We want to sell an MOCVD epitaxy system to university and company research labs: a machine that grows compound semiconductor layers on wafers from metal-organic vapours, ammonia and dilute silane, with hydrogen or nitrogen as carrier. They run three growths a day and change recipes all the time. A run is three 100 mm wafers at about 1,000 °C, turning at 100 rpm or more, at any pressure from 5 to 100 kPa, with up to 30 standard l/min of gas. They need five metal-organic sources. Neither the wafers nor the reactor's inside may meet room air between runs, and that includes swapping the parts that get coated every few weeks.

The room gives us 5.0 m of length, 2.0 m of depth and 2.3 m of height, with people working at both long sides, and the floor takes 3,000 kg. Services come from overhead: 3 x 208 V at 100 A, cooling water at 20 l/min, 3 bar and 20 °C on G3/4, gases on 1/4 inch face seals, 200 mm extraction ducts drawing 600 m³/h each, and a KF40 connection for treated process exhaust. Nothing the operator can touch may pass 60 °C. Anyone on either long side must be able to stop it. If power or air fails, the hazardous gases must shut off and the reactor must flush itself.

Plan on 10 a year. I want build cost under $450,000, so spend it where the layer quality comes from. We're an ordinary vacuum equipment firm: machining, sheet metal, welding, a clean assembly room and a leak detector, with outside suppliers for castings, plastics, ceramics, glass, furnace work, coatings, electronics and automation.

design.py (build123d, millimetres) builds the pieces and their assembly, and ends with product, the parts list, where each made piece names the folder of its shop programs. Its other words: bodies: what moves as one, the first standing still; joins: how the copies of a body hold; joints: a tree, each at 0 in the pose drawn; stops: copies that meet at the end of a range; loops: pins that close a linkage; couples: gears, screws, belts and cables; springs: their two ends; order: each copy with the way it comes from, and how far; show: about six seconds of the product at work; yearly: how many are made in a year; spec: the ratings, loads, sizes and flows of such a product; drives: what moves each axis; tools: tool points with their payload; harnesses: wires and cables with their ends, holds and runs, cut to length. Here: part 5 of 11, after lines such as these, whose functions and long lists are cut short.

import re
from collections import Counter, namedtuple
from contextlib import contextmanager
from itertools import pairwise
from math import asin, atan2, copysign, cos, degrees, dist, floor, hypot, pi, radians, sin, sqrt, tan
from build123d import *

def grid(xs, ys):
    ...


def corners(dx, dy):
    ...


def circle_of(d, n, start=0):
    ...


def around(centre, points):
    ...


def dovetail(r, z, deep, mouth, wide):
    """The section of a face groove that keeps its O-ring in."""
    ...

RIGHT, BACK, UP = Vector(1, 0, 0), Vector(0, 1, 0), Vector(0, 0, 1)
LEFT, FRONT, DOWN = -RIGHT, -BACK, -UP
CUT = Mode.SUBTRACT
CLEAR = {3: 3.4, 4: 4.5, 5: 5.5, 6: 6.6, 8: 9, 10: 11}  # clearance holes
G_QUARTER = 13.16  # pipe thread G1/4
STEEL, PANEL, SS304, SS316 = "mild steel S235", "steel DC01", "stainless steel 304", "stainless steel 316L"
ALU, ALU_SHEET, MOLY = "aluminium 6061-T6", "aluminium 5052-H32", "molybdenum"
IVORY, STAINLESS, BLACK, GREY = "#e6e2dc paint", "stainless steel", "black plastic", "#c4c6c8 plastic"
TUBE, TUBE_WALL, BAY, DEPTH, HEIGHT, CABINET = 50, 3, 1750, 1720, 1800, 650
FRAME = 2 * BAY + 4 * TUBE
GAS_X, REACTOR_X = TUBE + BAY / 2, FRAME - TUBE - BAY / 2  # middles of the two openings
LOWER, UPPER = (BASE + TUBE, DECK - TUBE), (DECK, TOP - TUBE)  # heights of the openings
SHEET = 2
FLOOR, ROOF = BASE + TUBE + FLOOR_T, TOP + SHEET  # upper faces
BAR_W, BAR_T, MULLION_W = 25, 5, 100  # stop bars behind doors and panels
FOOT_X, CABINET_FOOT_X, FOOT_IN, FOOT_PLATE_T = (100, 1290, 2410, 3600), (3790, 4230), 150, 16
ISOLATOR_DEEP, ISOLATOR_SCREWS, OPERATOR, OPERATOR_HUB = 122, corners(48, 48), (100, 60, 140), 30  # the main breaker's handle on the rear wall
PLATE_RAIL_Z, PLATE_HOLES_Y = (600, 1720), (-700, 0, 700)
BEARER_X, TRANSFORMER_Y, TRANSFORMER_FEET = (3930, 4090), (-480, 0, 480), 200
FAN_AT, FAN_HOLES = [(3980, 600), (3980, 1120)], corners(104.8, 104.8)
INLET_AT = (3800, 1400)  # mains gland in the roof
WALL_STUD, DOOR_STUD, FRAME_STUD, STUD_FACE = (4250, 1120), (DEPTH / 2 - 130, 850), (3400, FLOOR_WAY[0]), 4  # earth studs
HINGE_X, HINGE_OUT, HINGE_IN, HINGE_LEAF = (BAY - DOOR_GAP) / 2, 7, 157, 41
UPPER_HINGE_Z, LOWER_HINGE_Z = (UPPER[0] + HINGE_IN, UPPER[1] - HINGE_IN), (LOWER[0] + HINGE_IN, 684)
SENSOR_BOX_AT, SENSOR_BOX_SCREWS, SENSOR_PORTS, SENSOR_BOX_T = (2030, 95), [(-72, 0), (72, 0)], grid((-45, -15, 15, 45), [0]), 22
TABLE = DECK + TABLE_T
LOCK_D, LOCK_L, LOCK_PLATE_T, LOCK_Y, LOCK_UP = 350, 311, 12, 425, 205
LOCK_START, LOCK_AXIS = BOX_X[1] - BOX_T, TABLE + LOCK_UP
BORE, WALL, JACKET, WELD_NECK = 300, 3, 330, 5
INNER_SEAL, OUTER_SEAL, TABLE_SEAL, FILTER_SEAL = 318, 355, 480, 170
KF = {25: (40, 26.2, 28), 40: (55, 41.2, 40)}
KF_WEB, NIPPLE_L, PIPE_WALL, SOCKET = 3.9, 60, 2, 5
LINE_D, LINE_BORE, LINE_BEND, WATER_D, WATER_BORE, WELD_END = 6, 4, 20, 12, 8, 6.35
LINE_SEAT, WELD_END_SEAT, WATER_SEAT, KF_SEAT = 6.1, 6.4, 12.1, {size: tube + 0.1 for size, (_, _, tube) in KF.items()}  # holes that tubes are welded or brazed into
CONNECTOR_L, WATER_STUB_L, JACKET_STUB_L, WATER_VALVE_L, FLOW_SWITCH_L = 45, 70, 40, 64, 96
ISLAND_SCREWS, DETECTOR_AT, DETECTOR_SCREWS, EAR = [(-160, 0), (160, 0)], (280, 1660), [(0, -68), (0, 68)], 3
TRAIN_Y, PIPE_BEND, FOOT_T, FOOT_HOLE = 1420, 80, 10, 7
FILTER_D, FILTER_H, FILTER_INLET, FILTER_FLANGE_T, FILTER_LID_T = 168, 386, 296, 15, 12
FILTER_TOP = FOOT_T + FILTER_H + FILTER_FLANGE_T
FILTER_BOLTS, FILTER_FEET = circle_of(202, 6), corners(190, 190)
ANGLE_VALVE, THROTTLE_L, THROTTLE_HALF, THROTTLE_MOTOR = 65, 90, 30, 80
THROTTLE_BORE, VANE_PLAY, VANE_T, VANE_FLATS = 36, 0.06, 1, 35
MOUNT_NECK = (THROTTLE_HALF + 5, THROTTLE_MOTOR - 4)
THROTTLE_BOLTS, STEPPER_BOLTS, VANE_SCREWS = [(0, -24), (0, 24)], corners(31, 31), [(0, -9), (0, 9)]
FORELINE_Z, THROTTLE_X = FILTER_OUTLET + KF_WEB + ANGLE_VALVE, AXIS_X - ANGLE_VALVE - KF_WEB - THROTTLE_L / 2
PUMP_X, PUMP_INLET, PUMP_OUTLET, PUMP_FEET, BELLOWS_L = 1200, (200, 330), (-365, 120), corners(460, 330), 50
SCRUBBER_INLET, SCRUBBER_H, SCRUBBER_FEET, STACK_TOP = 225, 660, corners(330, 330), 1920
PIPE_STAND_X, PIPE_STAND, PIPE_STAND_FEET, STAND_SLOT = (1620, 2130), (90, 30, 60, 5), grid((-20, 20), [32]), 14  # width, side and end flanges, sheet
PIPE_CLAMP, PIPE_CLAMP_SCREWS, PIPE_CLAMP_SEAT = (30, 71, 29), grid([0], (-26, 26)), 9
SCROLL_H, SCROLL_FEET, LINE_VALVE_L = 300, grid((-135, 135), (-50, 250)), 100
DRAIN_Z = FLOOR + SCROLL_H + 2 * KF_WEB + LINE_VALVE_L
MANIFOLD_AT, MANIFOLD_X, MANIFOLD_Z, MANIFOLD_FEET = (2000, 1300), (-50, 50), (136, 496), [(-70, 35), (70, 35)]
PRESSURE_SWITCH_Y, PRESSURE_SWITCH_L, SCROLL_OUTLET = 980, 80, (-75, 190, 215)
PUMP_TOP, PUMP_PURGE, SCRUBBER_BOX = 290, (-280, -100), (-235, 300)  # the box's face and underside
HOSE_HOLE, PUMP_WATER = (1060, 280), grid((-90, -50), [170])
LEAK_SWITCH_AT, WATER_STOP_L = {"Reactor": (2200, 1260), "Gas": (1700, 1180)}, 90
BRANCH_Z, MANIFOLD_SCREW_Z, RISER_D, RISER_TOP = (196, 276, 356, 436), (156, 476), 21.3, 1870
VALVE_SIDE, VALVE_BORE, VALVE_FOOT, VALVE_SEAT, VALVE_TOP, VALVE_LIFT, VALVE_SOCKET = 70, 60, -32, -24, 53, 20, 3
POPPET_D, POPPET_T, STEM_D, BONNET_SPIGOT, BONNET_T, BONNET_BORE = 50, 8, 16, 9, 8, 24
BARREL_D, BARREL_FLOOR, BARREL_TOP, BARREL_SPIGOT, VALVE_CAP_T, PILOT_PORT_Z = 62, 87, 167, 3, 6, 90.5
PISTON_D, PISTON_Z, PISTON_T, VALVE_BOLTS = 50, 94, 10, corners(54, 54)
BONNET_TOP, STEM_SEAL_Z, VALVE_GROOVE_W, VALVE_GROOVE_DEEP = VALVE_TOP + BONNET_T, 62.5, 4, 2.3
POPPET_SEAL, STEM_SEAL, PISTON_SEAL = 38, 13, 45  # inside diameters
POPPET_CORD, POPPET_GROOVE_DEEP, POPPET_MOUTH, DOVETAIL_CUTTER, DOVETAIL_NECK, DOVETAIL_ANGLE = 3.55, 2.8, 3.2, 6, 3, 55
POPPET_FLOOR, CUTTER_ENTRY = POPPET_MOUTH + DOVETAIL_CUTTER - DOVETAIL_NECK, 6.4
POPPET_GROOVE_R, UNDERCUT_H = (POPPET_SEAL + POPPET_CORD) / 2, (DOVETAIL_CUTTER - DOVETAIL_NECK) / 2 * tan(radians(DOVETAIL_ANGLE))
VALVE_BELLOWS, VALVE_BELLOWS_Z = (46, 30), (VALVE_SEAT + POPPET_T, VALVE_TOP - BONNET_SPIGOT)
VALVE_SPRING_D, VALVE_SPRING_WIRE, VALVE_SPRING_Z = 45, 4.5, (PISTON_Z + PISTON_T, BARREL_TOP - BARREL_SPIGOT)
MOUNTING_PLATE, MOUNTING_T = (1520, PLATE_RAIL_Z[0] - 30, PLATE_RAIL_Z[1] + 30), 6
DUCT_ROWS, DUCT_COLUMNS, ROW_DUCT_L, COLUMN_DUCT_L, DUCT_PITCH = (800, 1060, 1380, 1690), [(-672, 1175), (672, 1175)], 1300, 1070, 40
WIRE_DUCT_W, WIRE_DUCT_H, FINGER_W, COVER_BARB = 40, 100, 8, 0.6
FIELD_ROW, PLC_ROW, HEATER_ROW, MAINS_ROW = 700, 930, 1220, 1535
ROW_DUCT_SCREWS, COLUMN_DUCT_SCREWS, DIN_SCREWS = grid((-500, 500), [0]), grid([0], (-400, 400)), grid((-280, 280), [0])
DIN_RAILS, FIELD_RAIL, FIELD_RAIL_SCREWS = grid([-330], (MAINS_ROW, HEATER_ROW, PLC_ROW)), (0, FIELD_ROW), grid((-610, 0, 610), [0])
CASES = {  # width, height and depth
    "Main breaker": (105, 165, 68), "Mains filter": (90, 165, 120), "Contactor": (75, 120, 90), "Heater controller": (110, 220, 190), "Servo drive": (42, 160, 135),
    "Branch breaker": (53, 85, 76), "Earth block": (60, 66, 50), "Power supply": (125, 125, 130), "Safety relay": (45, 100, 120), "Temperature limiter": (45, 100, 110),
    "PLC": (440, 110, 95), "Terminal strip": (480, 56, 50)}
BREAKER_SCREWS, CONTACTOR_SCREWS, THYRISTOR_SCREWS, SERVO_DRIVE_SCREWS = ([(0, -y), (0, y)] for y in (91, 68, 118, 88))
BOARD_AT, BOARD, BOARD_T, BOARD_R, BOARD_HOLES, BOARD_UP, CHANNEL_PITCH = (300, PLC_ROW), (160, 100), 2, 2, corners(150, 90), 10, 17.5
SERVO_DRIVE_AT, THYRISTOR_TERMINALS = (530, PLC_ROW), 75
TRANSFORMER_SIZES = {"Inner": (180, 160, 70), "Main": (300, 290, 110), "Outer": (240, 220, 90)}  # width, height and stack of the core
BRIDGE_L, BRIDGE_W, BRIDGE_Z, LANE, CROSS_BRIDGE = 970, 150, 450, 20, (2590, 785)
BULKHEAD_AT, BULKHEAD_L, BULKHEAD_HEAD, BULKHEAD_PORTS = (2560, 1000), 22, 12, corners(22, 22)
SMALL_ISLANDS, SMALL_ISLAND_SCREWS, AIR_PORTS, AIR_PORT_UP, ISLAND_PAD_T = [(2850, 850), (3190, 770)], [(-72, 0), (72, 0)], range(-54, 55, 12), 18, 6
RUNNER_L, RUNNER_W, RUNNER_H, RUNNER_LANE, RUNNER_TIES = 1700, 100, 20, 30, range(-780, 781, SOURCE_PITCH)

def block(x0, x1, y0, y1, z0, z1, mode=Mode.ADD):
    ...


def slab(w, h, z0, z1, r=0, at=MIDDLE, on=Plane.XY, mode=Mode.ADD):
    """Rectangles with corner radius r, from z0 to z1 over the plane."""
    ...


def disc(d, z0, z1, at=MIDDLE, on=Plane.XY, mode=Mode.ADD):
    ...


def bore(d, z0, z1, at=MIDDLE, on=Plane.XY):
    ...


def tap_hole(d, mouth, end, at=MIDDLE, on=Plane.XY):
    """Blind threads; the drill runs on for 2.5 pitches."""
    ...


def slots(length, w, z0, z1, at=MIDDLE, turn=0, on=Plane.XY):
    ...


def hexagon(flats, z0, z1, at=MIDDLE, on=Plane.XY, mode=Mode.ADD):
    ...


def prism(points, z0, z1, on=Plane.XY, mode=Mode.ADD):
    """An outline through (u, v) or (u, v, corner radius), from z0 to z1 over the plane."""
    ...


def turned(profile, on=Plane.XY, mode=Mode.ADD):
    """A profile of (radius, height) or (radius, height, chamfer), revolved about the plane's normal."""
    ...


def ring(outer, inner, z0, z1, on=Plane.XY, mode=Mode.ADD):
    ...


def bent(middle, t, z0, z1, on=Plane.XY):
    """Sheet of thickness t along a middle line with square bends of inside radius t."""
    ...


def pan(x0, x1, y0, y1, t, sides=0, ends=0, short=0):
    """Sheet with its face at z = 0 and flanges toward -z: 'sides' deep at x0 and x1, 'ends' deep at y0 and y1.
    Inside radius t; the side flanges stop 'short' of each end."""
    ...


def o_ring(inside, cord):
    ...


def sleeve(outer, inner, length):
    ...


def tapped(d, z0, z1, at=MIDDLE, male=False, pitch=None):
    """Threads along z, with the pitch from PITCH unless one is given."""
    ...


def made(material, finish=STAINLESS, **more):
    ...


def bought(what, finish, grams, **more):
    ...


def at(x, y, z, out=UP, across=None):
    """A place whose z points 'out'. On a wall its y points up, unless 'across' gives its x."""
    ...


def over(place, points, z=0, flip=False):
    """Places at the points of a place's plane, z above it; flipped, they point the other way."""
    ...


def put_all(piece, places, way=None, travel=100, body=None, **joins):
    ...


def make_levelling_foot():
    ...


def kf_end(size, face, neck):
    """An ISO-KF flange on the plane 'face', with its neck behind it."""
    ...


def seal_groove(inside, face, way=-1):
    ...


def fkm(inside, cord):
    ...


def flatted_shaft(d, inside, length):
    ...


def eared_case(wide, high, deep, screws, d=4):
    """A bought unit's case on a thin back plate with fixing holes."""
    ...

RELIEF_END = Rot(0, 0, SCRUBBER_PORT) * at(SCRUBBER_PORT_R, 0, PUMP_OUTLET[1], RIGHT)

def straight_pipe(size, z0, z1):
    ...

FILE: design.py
@made(SS304)
def make_foreline_stand():
    """Two carry the foreline and the bellows' pull of 100 N, also while the filter is open. The slots let them be set to the pipe."""
    (wide, sides, ends, t), axis = PIPE_STAND, FORELINE_Z - FLOOR
    with BuildPart() as part:
        pan(-wide / 2, wide / 2, 0, round(axis, -1) + 60, t, sides, ends)
        slots(STAND_SLOT, CLEAR[5], -t, 0, around((0, axis), PIPE_CLAMP_SCREWS), 90)
        slots(STAND_SLOT, CLEAR[6], -t, 0, [(x, -y) for x, y in PIPE_STAND_FEET], 90, Plane.XZ)
    return part.part


@bought("half of a block clamp for tube 40", "aluminium", 105, material=ALU)
def make_pipe_clamp_half():
    """The halves stand 1 apart, so that their screws squeeze the tube."""
    with BuildPart() as part:
        slab(*PIPE_CLAMP[:2], 0.5, PIPE_CLAMP[2], 3)
        bore(KF[40][2], -PIPE_CLAMP[0], PIPE_CLAMP[0], on=Plane.YZ)
        bore(CLEAR[5], 0, PIPE_CLAMP_SEAT, PIPE_CLAMP_SCREWS)
        bore(10, PIPE_CLAMP_SEAT, PIPE_CLAMP[2], PIPE_CLAMP_SCREWS)
    return part.part


@made(SS316)
def make_box_pump_line():
    return straight_pipe(25, DRAIN_Z + NIPPLE_L + BELLOWS_L, TABLE)


@made(SS316)
def make_airlock_pump_line():
    return straight_pipe(25, DRAIN_Z + NIPPLE_L + BELLOWS_L, LOCK_AXIS - LOCK_D / 2 + 1)


@made(SS316)
def make_filter_base():
    with BuildPart() as part:
        slab(220, 220, 0, FOOT_T, 12)
        bore(FOOT_HOLE, 0, FOOT_T, FILTER_FEET)
    return part.part


@made(SS316)
def make_filter_shell():
    with BuildPart() as part:
        ring(FILTER_D, FILTER_D - 2 * WALL, FOOT_T, FOOT_T + FILTER_H)
        bore(KF_SEAT[40], 0, FILTER_D, [(0, FILTER_INLET)], Plane.XZ)
    return part.part


@made(SS316)
def make_filter_flange():
    with BuildPart() as part:
        ring(220, FILTER_D - 2 * WALL, -FILTER_FLANGE_T, 0)
        seal_groove(FILTER_SEAL, 0)
        bore(6, -FILTER_FLANGE_T, 0, FILTER_BOLTS)
    return part.part


@made(SS316)
def make_filter_lid():
    r, seat = KF[40][2] / 2, KF_SEAT[40] / 2
    with BuildPart() as part:
        turned([(r - PIPE_WALL, -6), (39, -6), (40, -5), (40, 0), (110, 0, 0.5), (110, FILTER_LID_T, 0.5), (seat, FILTER_LID_T), (seat, FILTER_LID_T - SOCKET), (r - PIPE_WALL, FILTER_LID_T - SOCKET)])
        bore(CLEAR[6], 0, FILTER_LID_T, FILTER_BOLTS)
    return part.part


@bought("pleated glass-fibre filter cartridge 120 x 80 x 401, in a slotted cage", "white plastic", 900)
def make_filter_cartridge():
    """The lid's spigot centres it, and presses its rubber end caps shut."""
    with BuildPart() as part:
        ring(120, 80.3, FOOT_T, FILTER_TOP)
        for angle in range(0, 180, 30):
            slab(130, 3, FOOT_T + 20, FILTER_TOP - 20, on=Plane(Rot(0, 0, angle)), mode=CUT)
    return part.part


@made(SS316)
def make_valve_body():
    """Angle valve KF40, 65 from the axes to each face. The floor of the bore is the seat."""
    half, r, port = VALVE_SIDE / 2, VALVE_BORE / 2, KF[40][2] - 2 * PIPE_WALL
    with BuildPart() as part:
        slab(VALVE_SIDE, VALVE_SIDE, VALVE_FOOT, VALVE_TOP)
        kf_end(40, Plane(at(0, 0, -ANGLE_VALVE, DOWN)), ANGLE_VALVE + VALVE_FOOT)
        turned([(0, VALVE_SEAT), (r, VALVE_SEAT), (r, VALVE_TOP - 2), (r + 0.8, VALVE_TOP), (0, VALVE_TOP)], mode=CUT)
        bore(port, VALVE_FOOT, VALVE_SEAT)
        bore(port, -half, 0, on=Plane.YZ)
        bore(KF_SEAT[40], -half, VALVE_SOCKET - half, on=Plane.YZ)
        tap_hole(6, VALVE_TOP, VALVE_TOP - 12, VALVE_BOLTS)
    return part.part


@made(SS316)
def make_valve_nipple():
    with BuildPart() as part:
        kf_end(40, Plane.XY, ANGLE_VALVE - VALVE_SIDE / 2 + VALVE_SOCKET)
    return part.part


@made(SS316, threads=tapped(10, PISTON_Z + 3, PISTON_Z + PISTON_T, male=True))
def make_valve_poppet():
    """Shuts metal to metal round its O-ring; the shoulder of the stem ends the lift."""
    r, stem = POPPET_D / 2, STEM_D / 2 - 0.03
    back, shoulder, tip = VALVE_SEAT + POPPET_T, BONNET_TOP - BARREL_SPIGOT - VALVE_LIFT, PISTON_Z + PISTON_T
    with BuildPart() as part:
        turned([(0, VALVE_SEAT), (r, VALVE_SEAT), (r, back, 0.5), (11, back), (11, shoulder, 0.5), (stem, shoulder), (stem, PISTON_Z, 0.5), (5, PISTON_Z), (5, tip, 1), (0, tip)])
        ring(2 * POPPET_GROOVE_R + POPPET_MOUTH, 2 * POPPET_GROOVE_R - POPPET_MOUTH, VALVE_SEAT, VALVE_SEAT + POPPET_GROOVE_DEEP, mode=CUT)
        turned(dovetail(POPPET_GROOVE_R, VALVE_SEAT + POPPET_GROOVE_DEEP - UNDERCUT_H, UNDERCUT_H, POPPET_MOUTH, POPPET_FLOOR), mode=CUT)
        bore(CUTTER_ENTRY, VALVE_SEAT, VALVE_SEAT + POPPET_GROOVE_DEEP, [(POPPET_GROOVE_R, 0)])  # lets the cutter in, and vents the groove
        ring(STEM_D, STEM_SEAL, STEM_SEAL_Z - 1.25, STEM_SEAL_Z + 1.25, mode=CUT)
        ring(10, 7.8, PISTON_Z, PISTON_Z + 3, mode=CUT)  # thread relief
    return part.part


@made(SS316)
def make_valve_bellows():
    """Edge welded; parts the stem from the process gas."""
    return sleeve(*VALVE_BELLOWS, VALVE_BELLOWS_Z[1] - VALVE_BELLOWS_Z[0])


@made(SS316)
def make_valve_bonnet():
    spigot, low, groove = VALVE_BORE / 2 - 0.05, VALVE_TOP - BONNET_SPIGOT, VALVE_TOP - (BONNET_SPIGOT + VALVE_GROOVE_W) / 2
    with BuildPart() as part:
        slab(VALVE_SIDE, VALVE_SIDE, VALVE_TOP, BONNET_TOP)
        turned([(0, low), (spigot, low, 0.5), (spigot, VALVE_TOP), (0, VALVE_TOP)])
        ring(VALVE_BORE, VALVE_BORE - 2 * VALVE_GROOVE_DEEP, groove, groove + VALVE_GROOVE_W, mode=CUT)
        bore(BONNET_BORE, low, BONNET_TOP)
        bore(CLEAR[6], VALVE_TOP, BONNET_TOP, VALVE_BOLTS)
        bore(3, 0, VALVE_SIDE, [(0, VALVE_TOP + 3)], Plane.YZ)  # the bellows breathes through it
    return part.part


@made(ALU, "aluminium")
def make_valve_barrel():
    """Hard anodised; its floor guides the stem."""
    r, inside, guide, spigot, low = BARREL_D / 2, PISTON_D / 2, STEM_D / 2, BONNET_BORE / 2 - 0.04, BONNET_TOP - BARREL_SPIGOT
    with BuildPart() as part:
        turned([(guide, low + 1.5), (guide + 0.5, low), (spigot, low, 0.5), (spigot, BONNET_TOP), (r, BONNET_TOP, 0.5), (r, BARREL_TOP, 0.5),
                (inside + 0.8, BARREL_TOP), (inside, BARREL_TOP - 2), (inside, BARREL_FLOOR), (guide, BARREL_FLOOR)])
        bore(5, inside - 2, r, [(0, PILOT_PORT_Z)], Plane.YZ)
    return part.part


@made(ALU, "aluminium", threads=tapped(10, PISTON_Z, PISTON_Z + PISTON_T + 2))
def make_valve_piston():
    """The boss centres the spring, and has flats for a 30 socket."""
    r, top, groove = PISTON_D / 2 - 0.1, PISTON_Z + PISTON_T, PISTON_Z + (PISTON_T - VALVE_GROOVE_W) / 2
    with BuildPart() as part:
        turned([(0, PISTON_Z), (r, PISTON_Z, 0.5), (r, top), (0, top)])
        hexagon(30, top, top + 9)
        ring(PISTON_D, PISTON_SEAL, groove, groove + VALVE_GROOVE_W, mode=CUT)
        tap_hole(10, PISTON_Z, top + 2)
    return part.part


@made("spring steel", "grey steel")
def make_valve_spring():
    """Shuts the valve with 320 N when the air fails."""
    return sleeve(VALVE_SPRING_D, VALVE_SPRING_D - 2 * VALVE_SPRING_WIRE, VALVE_SPRING_Z[1] - VALVE_SPRING_Z[0])


@made(ALU, "aluminium")
def make_valve_cap():
    low, top = BARREL_TOP - BARREL_SPIGOT, BARREL_TOP + VALVE_CAP_T
    with BuildPart() as part:
        slab(VALVE_SIDE, VALVE_SIDE, BARREL_TOP, top, 6)
        disc(PISTON_D - 0.1, low, BARREL_TOP)
        bore(CLEAR[6], BARREL_TOP, top, VALVE_BOLTS)
        bore(3, low, top)  # vents the spring's room
    return part.part


@fkm(POPPET_SEAL, POPPET_CORD)
def make_poppet_seal():
    return o_ring(POPPET_SEAL, POPPET_CORD)


@fkm(55, 3)
def make_bonnet_seal():
    return o_ring(55, 3)


@fkm(STEM_SEAL, 1.8)
def make_stem_seal():
    return o_ring(STEM_SEAL, 1.8)


@fkm(PISTON_SEAL, 3)
def make_piston_seal():
    return o_ring(PISTON_SEAL, 3)


@bought("air in-line valve KF25, normally shut", STAINLESS, 750)
def make_roughing_valve():
    with BuildPart() as part:
        slab(46, 46, 28, LINE_VALVE_L - 28, 6)
        disc(42, 23, 105, [(0, LINE_VALVE_L / 2)], Plane.XZ)
        kf_end(25, Plane(at(0, 0, 0, DOWN)), 30)
        kf_end(25, Plane.XY.offset(LINE_VALVE_L), 30)
        bore(24, 0, LINE_VALVE_L)
    return part.part


@made(SS316)
def make_throttle_body():
    """The flow runs along x, the shaft along z."""
    with BuildPart() as part:
        Box(42, 2 * THROTTLE_HALF, 2 * THROTTLE_HALF)
        for out in (LEFT, RIGHT):
            kf_end(40, Plane(at(out.X * THROTTLE_L / 2, 0, 0, out)), 25)
        bore(THROTTLE_BORE, -THROTTLE_L, THROTTLE_L, on=Plane.YZ)
        bore(7.8, -26, THROTTLE_HALF)
        bore(8, -25, THROTTLE_HALF)
        bore(11.1, THROTTLE_HALF - 2.7, THROTTLE_HALF)
        tap_hole(4, THROTTLE_HALF, THROTTLE_HALF - 9, THROTTLE_BOLTS)
    return part.part


@made(SS316)
def make_throttle_shaft():
    """Its notch sets the vane on the axis."""
    top, collar, notch = THROTTLE_MOTOR - 8, MOUNT_NECK[0] + 0.1, (VANE_FLATS + VANE_PLAY) / 2
    with BuildPart() as part:
        turned([(0, -24.5), (3.98, -24.5, 0.5), (3.98, collar), (7, collar, 0.3), (7, top, 0.5), (0, top)])
        block(-VANE_T / 2, 5, -5, 5, -notch, notch, CUT)
        bore(3, -5, 5, VANE_SCREWS, Plane.YZ)
        bore(4.8, top - 19, top)
        bore(5.02, top - 18, top)
        bore(4, 0, 8, [(0, top - 8)], Plane.XZ)
    return part.part


@made(SS316)
def make_throttle_vane():
    """Ground to the honed bore, and screwed tight while it stands shut in it. It leaves 4.5 mm2, which holds over 500 mbar at 20 l/min."""
    with BuildPart() as part:
        disc(THROTTLE_BORE - VANE_PLAY, -VANE_T / 2, VANE_T / 2)
        slab(THROTTLE_BORE, VANE_FLATS, -VANE_T, VANE_T, mode=Mode.INTERSECT)
        bore(CLEAR[3], -VANE_T, VANE_T, VANE_SCREWS)
    return part.part


@made(ALU, "aluminium")
def make_throttle_motor_mount():
    with BuildPart() as part:
        slab(42, 2 * THROTTLE_HALF, THROTTLE_HALF, MOUNT_NECK[0], 4)
        disc(28, THROTTLE_HALF, THROTTLE_MOTOR)
        slab(42, 42, MOUNT_NECK[1], THROTTLE_MOTOR, 4)  # NEMA 17
        bore(8.1, THROTTLE_HALF, THROTTLE_MOTOR)
        bore(22, MOUNT_NECK[0], THROTTLE_MOTOR)
        bore(7, 0, 20, [(0, THROTTLE_MOTOR - 16)], Plane.XZ)
        bore(CLEAR[4], THROTTLE_HALF, MOUNT_NECK[0], THROTTLE_BOLTS)
        bore(CLEAR[3], MOUNT_NECK[1], THROTTLE_MOTOR, STEPPER_BOLTS)
    return part.part


STEPPER = "stepper motor NEMA 17 with encoder and driver, 24 V 20 W, 0.4 N m"


@bought(STEPPER, "black paint", 410, threads=tapped(3, 0, -5, STEPPER_BOLTS))
def make_throttle_motor():
    with BuildPart() as part:
        slab(42, 42, -55, 0, 4)
        disc(22, 0, 2)
        bore(5.1, -20, 2)
        bore(3, -5, 0, STEPPER_BOLTS)
    return part.part


@bought(STEPPER, "steel", 7)
def make_throttle_motor_shaft():
    return flatted_shaft(5, 20, 24)


@bought("dry process pump 100 m3/h, water cooled, nitrogen purged, RS-485, 208 V 2200 W", "#56616b paint", 120000)
def make_process_pump():
    with BuildPart() as part:
        slab(60, 360, 0, FOOT_T, 6, grid({x for x, _ in PUMP_FEET}, [0]))
        slab(290, PUMP_TOP - FOOT_T, -325, 325, 25, [(0, (FOOT_T + PUMP_TOP) / 2)], Plane.YZ)
        kf_end(40, Plane(at(PUMP_INLET[0], 0, PUMP_INLET[1])), 42)
        kf_end(40, Plane(at(PUMP_OUTLET[0], 0, PUMP_OUTLET[1], LEFT)), 42)
        slab(8, 160, -148, -142, at=grid(range(-260, -60, 20), [150]), on=Plane.XZ, mode=CUT)
        slab(130, 80, 145, 150, 6, [(180, 200)], Plane.XZ)  # keypad
        slab(90, 26, 148, 150, at=[(180, 215)], on=Plane.XZ, mode=CUT)
        for x in (-200, 90):  # lifting eyes
            ring(45, 25, -5, 5, Plane(at(x, 0, PUMP_TOP + 18, FRONT)))
        hexagon(19, 325, 345, PUMP_WATER, Plane.YZ)
        hexagon(17, PUMP_TOP, PUMP_TOP + 15, [PUMP_PURGE])
        bore(36, PUMP_OUTLET[1], PUMP_INLET[1], [(PUMP_INLET[0], 0)])  # rotor stages
        slab(120, 70, -200, 230, 34, [(0, PUMP_OUTLET[1])], Plane.YZ, CUT)
        bore(36, PUMP_OUTLET[0], -200, [(0, PUMP_OUTLET[1])], Plane.YZ)
        bore(FOOT_HOLE, 0, FOOT_T, PUMP_FEET)
    return part.part


@bought("scroll pump 12 m3/h, 208 V 300 W", "#8b949c paint", 25000)
def make_scroll_pump():
    with BuildPart() as part:
        slab(300, 40, 0, FOOT_T, 6, grid([0], {y for _, y in SCROLL_FEET}))
        slab(250, 230, -100, 110, 60, [(FOOT_T + 125, 0)], Plane.ZX)
        disc(160, 110, 330, [(FOOT_T + 125, 0)], Plane.ZX)
        block(-50, 50, 150, 290, FOOT_T, 250)
        slab(8, 150, -100, -94, at=grid(range(75, 200, 20), [0]), on=Plane.ZX, mode=CUT)  # fan cowl
        disc(36, -80, -20, on=Plane(at(*SCROLL_OUTLET, BACK)))  # outlet check valve
        disc(16, -20, 0, on=Plane(at(*SCROLL_OUTLET, BACK)))
        kf_end(25, Plane.XY.offset(SCROLL_H), 42)
        bore(24, 215, SCROLL_H)  # scrolls
        slab(30, 170, -15, 15, at=[(215, 0)], on=Plane.ZX, mode=CUT)
        bore(WATER_BORE, -SCROLL_OUTLET[1], 0, on=Plane(at(*SCROLL_OUTLET, BACK)))
        bore(FOOT_HOLE, 0, FOOT_T, SCROLL_FEET)
    return part.part


@bought("heated charcoal scrubber 45 l with breakthrough sensor, RS-485, 208 V 800 W", STAINLESS, 58000)
def make_scrubber():
    with BuildPart() as part:
        slab(370, 370, 0, FOOT_T, 15)
        turned([(0, FOOT_T), (175, FOOT_T), (175, 580), (195, 580), (195, 620), (0, 620)])
        kf_end(40, Plane.XY.offset(SCRUBBER_H), 42)
        kf_end(40, Plane(at(SCRUBBER_INLET, 0, PUMP_OUTLET[1], RIGHT)), 55)
        hexagon(17, 620, 627, circle_of(366, 12, 15))
        block(-70, 70, SCRUBBER_BOX[0], -160, SCRUBBER_BOX[1], SCRUBBER_BOX[1] + 160)  # heater control
        slab(48, 48, -SCRUBBER_BOX[0], 4 - SCRUBBER_BOX[0], 3, [(0, SCRUBBER_BOX[1] + 110)], Plane.XZ)
        hexagon(17, -30, 0, on=Plane(RELIEF_END))
        bore(WATER_BORE, -60, 0, on=Plane(RELIEF_END))
        for z in (PUMP_OUTLET[1], 570):  # spaces under and over the bed
            bore(300, z - 25, z + 25)
        bore(20, PUMP_OUTLET[1], 570, circle_of(200, 6))
        bore(36, 0, SCRUBBER_INLET, [(0, PUMP_OUTLET[1])], Plane.YZ)
        bore(36, 570, SCRUBBER_H)
        bore(FOOT_HOLE, 0, FOOT_T, SCRUBBER_FEET)
    return part.part


# ---------------------------------------------------------------- cooling water


@made(SS304)
def make_manifold_bracket():
    with BuildPart() as part:
        bent([(2, MANIFOLD_Z[1] + 10), (2, 2), (55, 2)], 4, -90, 90, Plane.YZ)
        bore(FOOT_HOLE, 0, 4, MANIFOLD_FEET)
        bore(CLEAR[6], -4, 0, grid(MANIFOLD_X, MANIFOLD_SCREW_Z), Plane.XZ)
    return part.part


@made(SS304)
def make_water_manifold():
    low, high = MANIFOLD_Z
    with BuildPart() as part:
        block(-20, 20, -45, 0, low, high)
        bore(17, BRANCH_Z[0] - 15, high, [(0, -25)])
        bore(RISER_D + 0.2, high - SOCKET, high, [(0, -25)])
        bore(G_QUARTER, 25, 45, grid([0], BRANCH_Z), Plane.XZ)  # G1/4
        tap_hole(6, 0, 10, grid([0], MANIFOLD_SCREW_Z), Plane.XZ)
    return part.part


@made(SS304)
def make_water_riser():
    return sleeve(RISER_D, RISER_D - 4, RISER_TOP - FLOOR - MANIFOLD_Z[1] + SOCKET - WATER_STOP_L)


@bought("solenoid water valve DN15, normally open, weld ends 21.3, 24 V 8 W, with lead", STAINLESS, 650, material=SS304)
def make_water_stop_valve():
    """Shut on a leak. Without power it stays open, and the hot reactor is cooled."""
    with BuildPart() as part:
        disc(RISER_D, 0, WATER_STOP_L)
        slab(38, 38, 22, WATER_STOP_L - 18, 4)
        slab(32, 32, 19, 62, 4, [(WATER_STOP_L / 2, 0)], Plane.ZX)  # coil
        bore(RISER_D - 4, 0, WATER_STOP_L)
    return part.part


@made(SS304, threads=tapped(26.44, 26, 42, male=True, pitch=1.814))
def make_water_coupling():
    """G3/4 male."""
    with BuildPart() as part:
        turned([(8.5, 0), (RISER_D / 2, 0), (RISER_D / 2, 12), (16, 12, 0.5), (16, 22, 0.5), (11.8, 22), (11.8, 26), (13.22, 26), (13.22, 42, 1.3), (8.5, 42)])
        slab(4, 30, 12, 22, at=grid((-15.5, 15.5), [0]), mode=CUT)
    return part.part


def branch_fitting(length):
    disc(G_QUARTER, -9, 0)
    hexagon(22, 0, length - 22)
    disc(WATER_D, 0, length)
    bore(WATER_BORE, -9, length)


@bought("ball valve G1/4 with tube stub 12", "nickel", 120, threads=tapped(G_QUARTER, 0, -9, male=True, pitch=1.337))
def make_water_valve():
    with BuildPart() as part:
        block(-5, 5, 10, 22, 14, 44)
        branch_fitting(WATER_VALVE_L)
    return part.part


@bought("water flow switch G1/4, 1-10 l/min, 24 V, with tube stub 12", "brass", 260, threads=tapped(G_QUARTER, 0, -9, male=True, pitch=1.337))
def make_flow_switch():
    with BuildPart() as part:
        block(-14, 14, 10, 36, 12, 62)
        branch_fitting(FLOW_SWITCH_L)
    return part.part


@bought("leak switch with adhesive foot, opens at 2 mm of water, 24 V, with lead", BLACK, 45, material="ABS")
def make_leak_switch():
    with BuildPart() as part:
        slab(70, 40, 0, 2, 8)
        turned([(0, 2), (17, 2), (17, 26, 3), (5, 26), (5, 34), (0, 34)])
        slab(8, 40, 0, 8, mode=CUT)
    return part.part


# ---------------------------------------------------------------- electrics


ISOLATOR = "rotary handle for the main breaker, padlockable, with shaft 8 square"


@bought("moulded-case circuit breaker 3 x 90 A, 240 V, with side rotary operator", BLACK, 2000)
def make_main_breaker():
    with BuildPart() as part:
        eared_case(*CASES["Main breaker"], BREAKER_SCREWS)
        slab(*OPERATOR[:2], 68, OPERATOR[2], 3)
        bore(11.5, OPERATOR[0] / 2 - OPERATOR_HUB, OPERATOR[0] / 2, [(0, ISOLATOR_DEEP)], Plane.YZ)  # its square socket, which turns with the shaft
        bore(14, 40, 68, grid((-35, 0, 35), (-68, 68)))
    return part.part


@bought(ISOLATOR, "#f2c200 plastic", 90, threads=tapped(4, 0, 10, ISOLATOR_SCREWS))
def make_isolator_plate():
    with BuildPart() as part:
        slab(72, 72, 0, 14, 6)
        disc(22, -10, 0)
        bore(14.1, -10, 14)
        bore(4, 0, 10, ISOLATOR_SCREWS)
    return part.part


@bought(ISOLATOR, "#e3242f plastic", 210)
def make_isolator_handle():
    with BuildPart() as part:
        disc(56, 14.1, 20)
        slab(18, 90, 20, 38, 8, [(0, 15)])
        disc(14, -10.1, 14.1)
        disc(18, -14, -10.1)
        slab(8, 8, INLET_AT[1] + OPERATOR[0] / 2 - OPERATOR_HUB + 8 - DEPTH, -14)
        bore(8, -9, 9, grid((36, 48), [29]), Plane.YZ)  # for padlocks
    return part.part


@bought("contactor 3 x 80 A with mirror contact, coil 24 V", GREY, 1400)
def make_contactor():
    with BuildPart() as part:
        eared_case(*CASES["Contactor"], CONTACTOR_SCREWS)
        slab(70, 60, 90, 122, 3)
        bore(11, 70, 90, grid((-24, 0, 24), (-46, 46)))
    return part.part


@bought("mains filter 3 x 100 A, 250 V", "zinc steel", 3200)
def make_mains_filter():
    with BuildPart() as part:
        eared_case(*CASES["Mains filter"], BREAKER_SCREWS)
    return part.part


@bought("thyristor power controller 208 V 60 A, with fuse", "#3a4148 paint", 3400)
def make_heater_controller():
    with BuildPart() as part:
        eared_case(*CASES["Heater controller"], THYRISTOR_SCREWS)
        slab(6, 230, 12, THYRISTOR_TERMINALS - 15, at=grid(range(-42, 43, 12), [0]), mode=CUT)  # heat sink
        slab(60, 30, 188, 190, at=[(0, 60)], mode=CUT)
    return part.part


@bought("servo drive 200 V 200 W with safe torque off", "#2b2e33 plastic", 800)
def make_servo_drive():
    with BuildPart() as part:
        eared_case(*CASES["Servo drive"], SERVO_DRIVE_SCREWS)
        slab(14, 34, 135, 143, at=grid([0], (-50, 0, 50)))
    return part.part


SCREWED_UNITS = [(make_main_breaker, [(INLET_AT[1] - DEPTH / 2, MAINS_ROW)], BREAKER_SCREWS), (make_mains_filter, [(380, MAINS_ROW)], BREAKER_SCREWS), (make_contactor, [(180, MAINS_ROW), (60, HEATER_ROW)], CONTACTOR_SCREWS),
                 (make_heater_controller, grid((220, 380, 540), [HEATER_ROW]), THYRISTOR_SCREWS), (make_servo_drive, [SERVO_DRIVE_AT], SERVO_DRIVE_SCREWS)]


def wire_duct(length, screws):
    """Duct along x; every second finger is broken out for the bundles."""
    with BuildPart() as part:
        slab(length, WIRE_DUCT_W, 0, WIRE_DUCT_H)
        slab(length, WIRE_DUCT_W - 4, EAR, WIRE_DUCT_H, mode=CUT)
        slab(length, 2 * COVER_BARB, WIRE_DUCT_H - 6, WIRE_DUCT_H - 3, at=grid([0], (-WIRE_DUCT_W / 2, WIRE_DUCT_W / 2)), mode=CUT)
        slab(DUCT_PITCH - FINGER_W, WIRE_DUCT_W, 18, WIRE_DUCT_H, at=grid(range(30 - length // 2, length // 2 - 20, DUCT_PITCH), [0]), mode=CUT)
        bore(CLEAR[4], 0, EAR, screws)
    return part.part


@bought("slotted wiring duct 40 x 100 x 1300", GREY, 640)
def make_row_duct():
    return wire_duct(ROW_DUCT_L, ROW_DUCT_SCREWS)


@bought("slotted wiring duct 40 x 100 x 1070", GREY, 520)
def make_column_duct():
    """Its fingers are broken out where the rows meet it."""
    with BuildPart() as part:
        add(wire_duct(COLUMN_DUCT_L, [p[::-1] for p in COLUMN_DUCT_SCREWS]))
        slab(64, WIRE_DUCT_W, EAR, WIRE_DUCT_H, at=[(z - DUCT_COLUMNS[0][1], 0) for z in DUCT_ROWS], mode=CUT)
    return part.part


def duct_cover(length):
    side = WIRE_DUCT_W / 2
    half = [(side, 0), (side, -3), (side - COVER_BARB, -3), (side, -6), (side + 1.2, -6), (side + 1.2, 1.5)]
    with BuildPart() as part:
        prism(half + [(-y, z) for y, z in reversed(half)], -length / 2, length / 2, Plane.YZ)
    return part.part


@bought("wiring duct cover 40 x 1300", GREY, 140, material="PVC")
def make_row_duct_cover():
    return duct_cover(ROW_DUCT_L)


@bought("wiring duct cover 40 x 1070", GREY, 115, material="PVC")
def make_column_duct_cover():
    return duct_cover(COLUMN_DUCT_L)


def top_hat(length, screws):
    half = [(13.5, 0), (13.5, 6.5), (17.5, 6.5), (17.5, 7.5), (12.5, 7.5), (12.5, 1)]
    with BuildPart() as part:
        prism(half + [(-y, z) for y, z in reversed(half)], -length / 2, length / 2, Plane.YZ)
        bore(CLEAR[4], 0, 1, screws)
    return part.part


@bought("top-hat rail 35 x 7.5 x 600, EN 60715", "zinc steel", 200)
def make_din_rail():
    return top_hat(600, DIN_SCREWS)


@bought("top-hat rail 35 x 7.5 x 1260, EN 60715", "zinc steel", 420)
def make_terminal_rail():
    return top_hat(1260, FIELD_RAIL_SCREWS)


def rail_unit(wide, high, deep, ways):
    """A case that clips on the top-hat rail, with a row of terminals along each shoulder."""
    half = [(17.5, 7.5), (17.5, 6.5), (16.9, 6.5), (17.5, 3), (high / 2, 3), (high / 2, deep - 18), (high / 2 - 18, deep - 18), (high / 2 - 18, deep)]
    with BuildPart() as part:
        prism(half + [(-y, z) for y, z in reversed(half)], -wide / 2, wide / 2, Plane.YZ)
        slab(4, 6, deep - 26, deep, at=grid([wide * ((k + 0.5) / ways - 0.5) for k in range(ways)], (9 - high / 2, high / 2 - 9)), mode=CUT)
    return part.part


@bought("miniature circuit breaker 3 x 16 A", "white plastic", 360, material="PA6")
def make_branch_breaker():
    wide, _, deep = CASES["Branch breaker"]
    with BuildPart() as part:
        add(rail_unit(*CASES["Branch breaker"], 3))
        slab(wide - 6, 6, deep, deep + 9, 2, [(0, 6)])
    return part.part


@bought("power supply 208 V to 24 V 20 A, 480 W, seven outputs fused at 4 A and one at 5 A", "aluminium", 1300, material="PC")
def make_power_supply():
    return rail_unit(*CASES["Power supply"], 6)


@bought("two-channel safety relay 24 V 3 W", "yellow plastic", 320, material="PA6")
def make_safety_relay():
    return rail_unit(*CASES["Safety relay"], 6)


@bought("temperature limiter 24 V 3 W", BLACK, 200, material="PC")
def make_temperature_limiter():
    return rail_unit(*CASES["Temperature limiter"], 5)


@bought("PLC with fieldbus masters, two motor outputs, 64 digital and 16 analogue channels, 24 V 40 W", "#33363b plastic", 2400, material="PC")
def make_plc():
    _, high, deep = CASES["PLC"]
    with BuildPart() as part:
        add(rail_unit(*CASES["PLC"], 32))
        slab(70, 40, deep - 2, deep, at=[(-165, 0)], mode=CUT)  # processor's display
        slab(2, high, deep - 3, deep, at=grid(range(-110, 220, 55), [0]), mode=CUT)  # six modules
    return part.part


@bought("strip of 60 double-deck terminals 4 mm2, 500 V", GREY, 1100, material="PA6")
def make_terminal_strip():
    return rail_unit(*CASES["Terminal strip"], 60)


@bought("earth terminal block, 8 x 16 mm2", "green plastic", 180, material="PA6")
def make_earth_block():
    return rail_unit(*CASES["Earth block"], 4)


@bought("earth weld stud M6 x 16 with washers and nut", "copper", 9, material=STEEL)
def make_earth_stud():
    with BuildPart() as part:
        disc(16, 0, STUD_FACE)
        turned([(0, STUD_FACE), (3, STUD_FACE), (3, 18, 0.5), (0, 18)])
        hexagon(10, STUD_FACE + 3, STUD_FACE + 8)
    return part.part


CLIPPED_UNITS = [(make_branch_breaker, grid(range(-560, -130, 60), [MAINS_ROW])), (make_earth_block, [(-70, MAINS_ROW)]), (make_power_supply, [(-520, HEATER_ROW)]), (make_safety_relay, grid((-340, -260), [HEATER_ROW])),
                 (make_temperature_limiter, [(-180, HEATER_ROW)]), (make_plc, [DIN_RAILS[2]]), (make_terminal_strip, grid((-330, 330), [FIELD_ROW]))]
DUCT_SCREWS = [p for z in DUCT_ROWS for p in around((0, z), ROW_DUCT_SCREWS)] + [p for spot in DUCT_COLUMNS for p in around(spot, COLUMN_DUCT_SCREWS)]
UNIT_SCREWS = [p for _, spots, screws in SCREWED_UNITS for spot in spots for p in around(spot, screws)]
RAIL_SCREWS = [p for spot in DIN_RAILS for p in around(spot, DIN_SCREWS)] + around(FIELD_RAIL, FIELD_RAIL_SCREWS)


@made(ALU_SHEET, "aluminium")
def make_mounting_plate():
    wide, low, high = MOUNTING_PLATE
    with BuildPart() as part:
        slab(wide, high - low, -MOUNTING_T, 0, 6, [(0, (low + high) / 2)])
        bore(CLEAR[6], -MOUNTING_T, 0, grid(PLATE_HOLES_Y, PLATE_RAIL_Z))
        bore(4, -MOUNTING_T, 0, DUCT_SCREWS + UNIT_SCREWS + RAIL_SCREWS)
        bore(3, -MOUNTING_T, 0, around(BOARD_AT, BOARD_HOLES))
    return part.part


@made("FR4", "green plastic")
def make_interlock_board():
    with BuildPart() as part:
        slab(*BOARD, 0, BOARD_T, BOARD_R)
        bore(3.2, 0, BOARD_T, BOARD_HOLES)
    return part.part


@bought("hexagon spacer M3 x 10, male-female", "brass", 2, threads=tapped(3, 0, -5, male=True) + tapped(3, BOARD_UP, 3))
def make_board_spacer():
    with BuildPart() as part:
        hexagon(5.5, 0, BOARD_UP)
        disc(3, -5, 0)
        bore(3, 3, BOARD_UP)
    return part.part


TRANSFORMER_HOLES = corners(BEARER_X[1] - BEARER_X[0], TRANSFORMER_FEET)


def transformer(wide, high, stack):
    with BuildPart() as part:
        slab(200, 240, 0, 4, 6)
        block(-stack / 2, stack / 2, -wide / 2, wide / 2, 4, high)
        slab(stack + 70, 0.55 * wide, 0.2 * high, 0.8 * high, 25)
        slab(6, 0.3 * wide, 0.2 * high, 0.8 * high, at=grid((-stack / 2 - 16, stack / 2 + 16), [0]), mode=CUT)  # air ducts between the windings
        for z in (4, high - 25):  # core clamps
            slab(stack + 8, wide, z, z + 25)
            hexagon(13, -stack / 2 - 10, stack / 2 + 10, grid((12 - wide / 2, wide / 2 - 12), [z + 12.5]), Plane.YZ)
        block(-20, 20, -0.3 * wide, 0.3 * wide, high, high + 30)  # terminals
        bore(CLEAR[6], 0, 4, TRANSFORMER_HOLES)
    return part.part


@bought("heater transformer 208 V to 8 V, 1.5 kVA", "#4a4038 paint", 16000)
def make_inner_zone_transformer():
    return transformer(*TRANSFORMER_SIZES["Inner"])


@bought("heater transformer 208 V to 72 V, 10 kVA", "#4a4038 paint", 72000)
def make_main_zone_transformer():
    return transformer(*TRANSFORMER_SIZES["Main"])


@bought("heater transformer 208 V to 28 V, 4.5 kVA", "#4a4038 paint", 38000)
def make_outer_zone_transformer():
    return transformer(*TRANSFORMER_SIZES["Outer"])

@bought("fan 120 x 38, 24 V 6 W", BLACK, 280, threads=tapped(4, 0, 10, FAN_HOLES))
def make_cabinet_fan():
    """Blows room air in, so that the cabinet stands above the extracted bays' pressure and no gas can enter it."""
    with BuildPart() as part:
        slab(120, 120, 0, 38, 5)
        ring(115, 48, 0, 38, mode=CUT)
        for angle in (0, 60, 120):
            slab(117, 8, 0, 4, on=Plane(Rot(0, 0, angle)))
        for k in range(7):
            slab(34, 1.5, 15, 54, on=Plane(Pos(0, 0, 21) * Rot(0, 0, k * 360 / 7) * at(0, 0, 0, RIGHT) * Rot(0, 0, 40)))
        bore(4, 0, 10, FAN_HOLES)
    return part.part


def m12_sockets(z, points):
    for point in points:
        ring(12, 8.4, z, z + 10, Plane(Pos(*point)), CUT)


@bought("sensor distribution box, 4 sockets M12, 24 V", "yellow plastic", 130, material="PA6")
def make_sensor_box():
    with BuildPart() as part:
        eared_case(130, 30, SENSOR_BOX_T, SENSOR_BOX_SCREWS)
        m12_sockets(SENSOR_BOX_T - 10, SENSOR_PORTS)
    return part.part


@bought("gas-tight feedthrough M50 x 1.5, 4 sockets M12 each side", "nickel", 240, threads=tapped(50, 0, -BULKHEAD_L, male=True, pitch=1.5))
def make_signal_feedthrough():
    with BuildPart() as part:
        disc(50, -BULKHEAD_L, 0)
        hexagon(60, 0, BULKHEAD_HEAD)
        for z in (-BULKHEAD_L, BULKHEAD_HEAD - 10):
            m12_sockets(z, BULKHEAD_PORTS)
    return part.part


@bought("solenoid valve island with fieldbus node and 8 inputs, 10 x 3/2, 24 V 4 W", GREY, 600)
def make_small_valve_island():
    with BuildPart() as part:
        eared_case(130, 70, 35, SMALL_ISLAND_SCREWS)
        slab(10, 60, 35, 58, at=grid(AIR_PORTS, [0]))
        bore(4, 25, 35, grid(AIR_PORTS, [AIR_PORT_UP]), Plane.XZ)
    return part.part


@made(PANEL, IVORY)
def make_cable_bridge():
    """Stands on its two end flanges; cables are tied on the strips between the slots."""
    with BuildPart() as part:
        pan(-BRIDGE_W / 2, BRIDGE_W / 2, -BRIDGE_L / 2, BRIDGE_L / 2, SHEET, 15, BRIDGE_Z - FLOOR)
        slots(30, 8, -SHEET, 0, grid([(k - 2.5) * LANE for k in range(6)], range(-420, 421, 140)), 90)
    return part.part


@made(PANEL, IVORY)
def make_cable_runner():
    """Keeps two bundles off the floor: mains in front, signals behind."""
    with BuildPart() as part:
        pan(-RUNNER_L / 2, RUNNER_L / 2, -RUNNER_W / 2, RUNNER_W / 2, SHEET, ends=RUNNER_H)
        slots(30, 8, -SHEET, 0, grid(RUNNER_TIES, (-RUNNER_LANE, 0, RUNNER_LANE)))
    return part.part


@bought("adhesive cable tie mount 20 x 20", "white plastic", 1, material="PA6")
def make_tie_mount():
    """The cable lies along x."""
    with BuildPart() as part:
        slab(20, 20, 0, 1.5, 2)
        slab(10, 6, 1.5, 5)
        slab(5.5, 6, 1.5, 3.5, mode=CUT)
    return part.part


@bought("cable gland M50 x 1.5", GREY, 110, threads=tapped(50, 0, -14, male=True, pitch=1.5))
def make_mains_gland():
    with BuildPart() as part:
        turned([(0, -14), (25, -14), (25, 8), (29, 8), (29, 30), (22, 40), (0, 40)])
        hexagon(60, 0, 8)
        bore(34, -14, 40)
    return part.part


@bought("gland lock nut M50 x 1.5", GREY, 20, threads=tapped(50, 0, 8, pitch=1.5))
def make_gland_nut():
    with BuildPart() as part:
        hexagon(60, 0, 8)
        bore(50, 0, 8)
    return part.part


# ---------------------------------------------------------------- assembly: frame and cabinet

ALONG_Y, UPRIGHT = Rot(0, 0, 90), Rot(0, 90, 0)
FACE_Y = (TUBE / 2, DEPTH - TUBE / 2)
POST_X = (TUBE / 2, FRAME / 2, FRAME - TUBE / 2)
BAYS = {GAS_X: POST_X[:2], REACTOR_X: POST_X[1:]}
DOOR_STOPS, RAILS = {}, {}  # the copies that seals and cables are fixed to


def bar_heights(opening):
    return opening[0] + BAR_W / 2, opening[1] - BAR_W / 2


def front_hinges(side, bay, opening):
    return over(at(bay, 0, 0, FRONT), grid([side * HINGE_X], UPPER_HINGE_Z if opening == UPPER else LOWER_HINGE_Z))


def fit_feet(xs):
    put_all(make_levelling_foot, [at(x, y, 0, UP, RIGHT if y < DEPTH / 2 else LEFT) for x, y in grid(xs, (FOOT_IN, DEPTH - FOOT_IN))], DOWN)
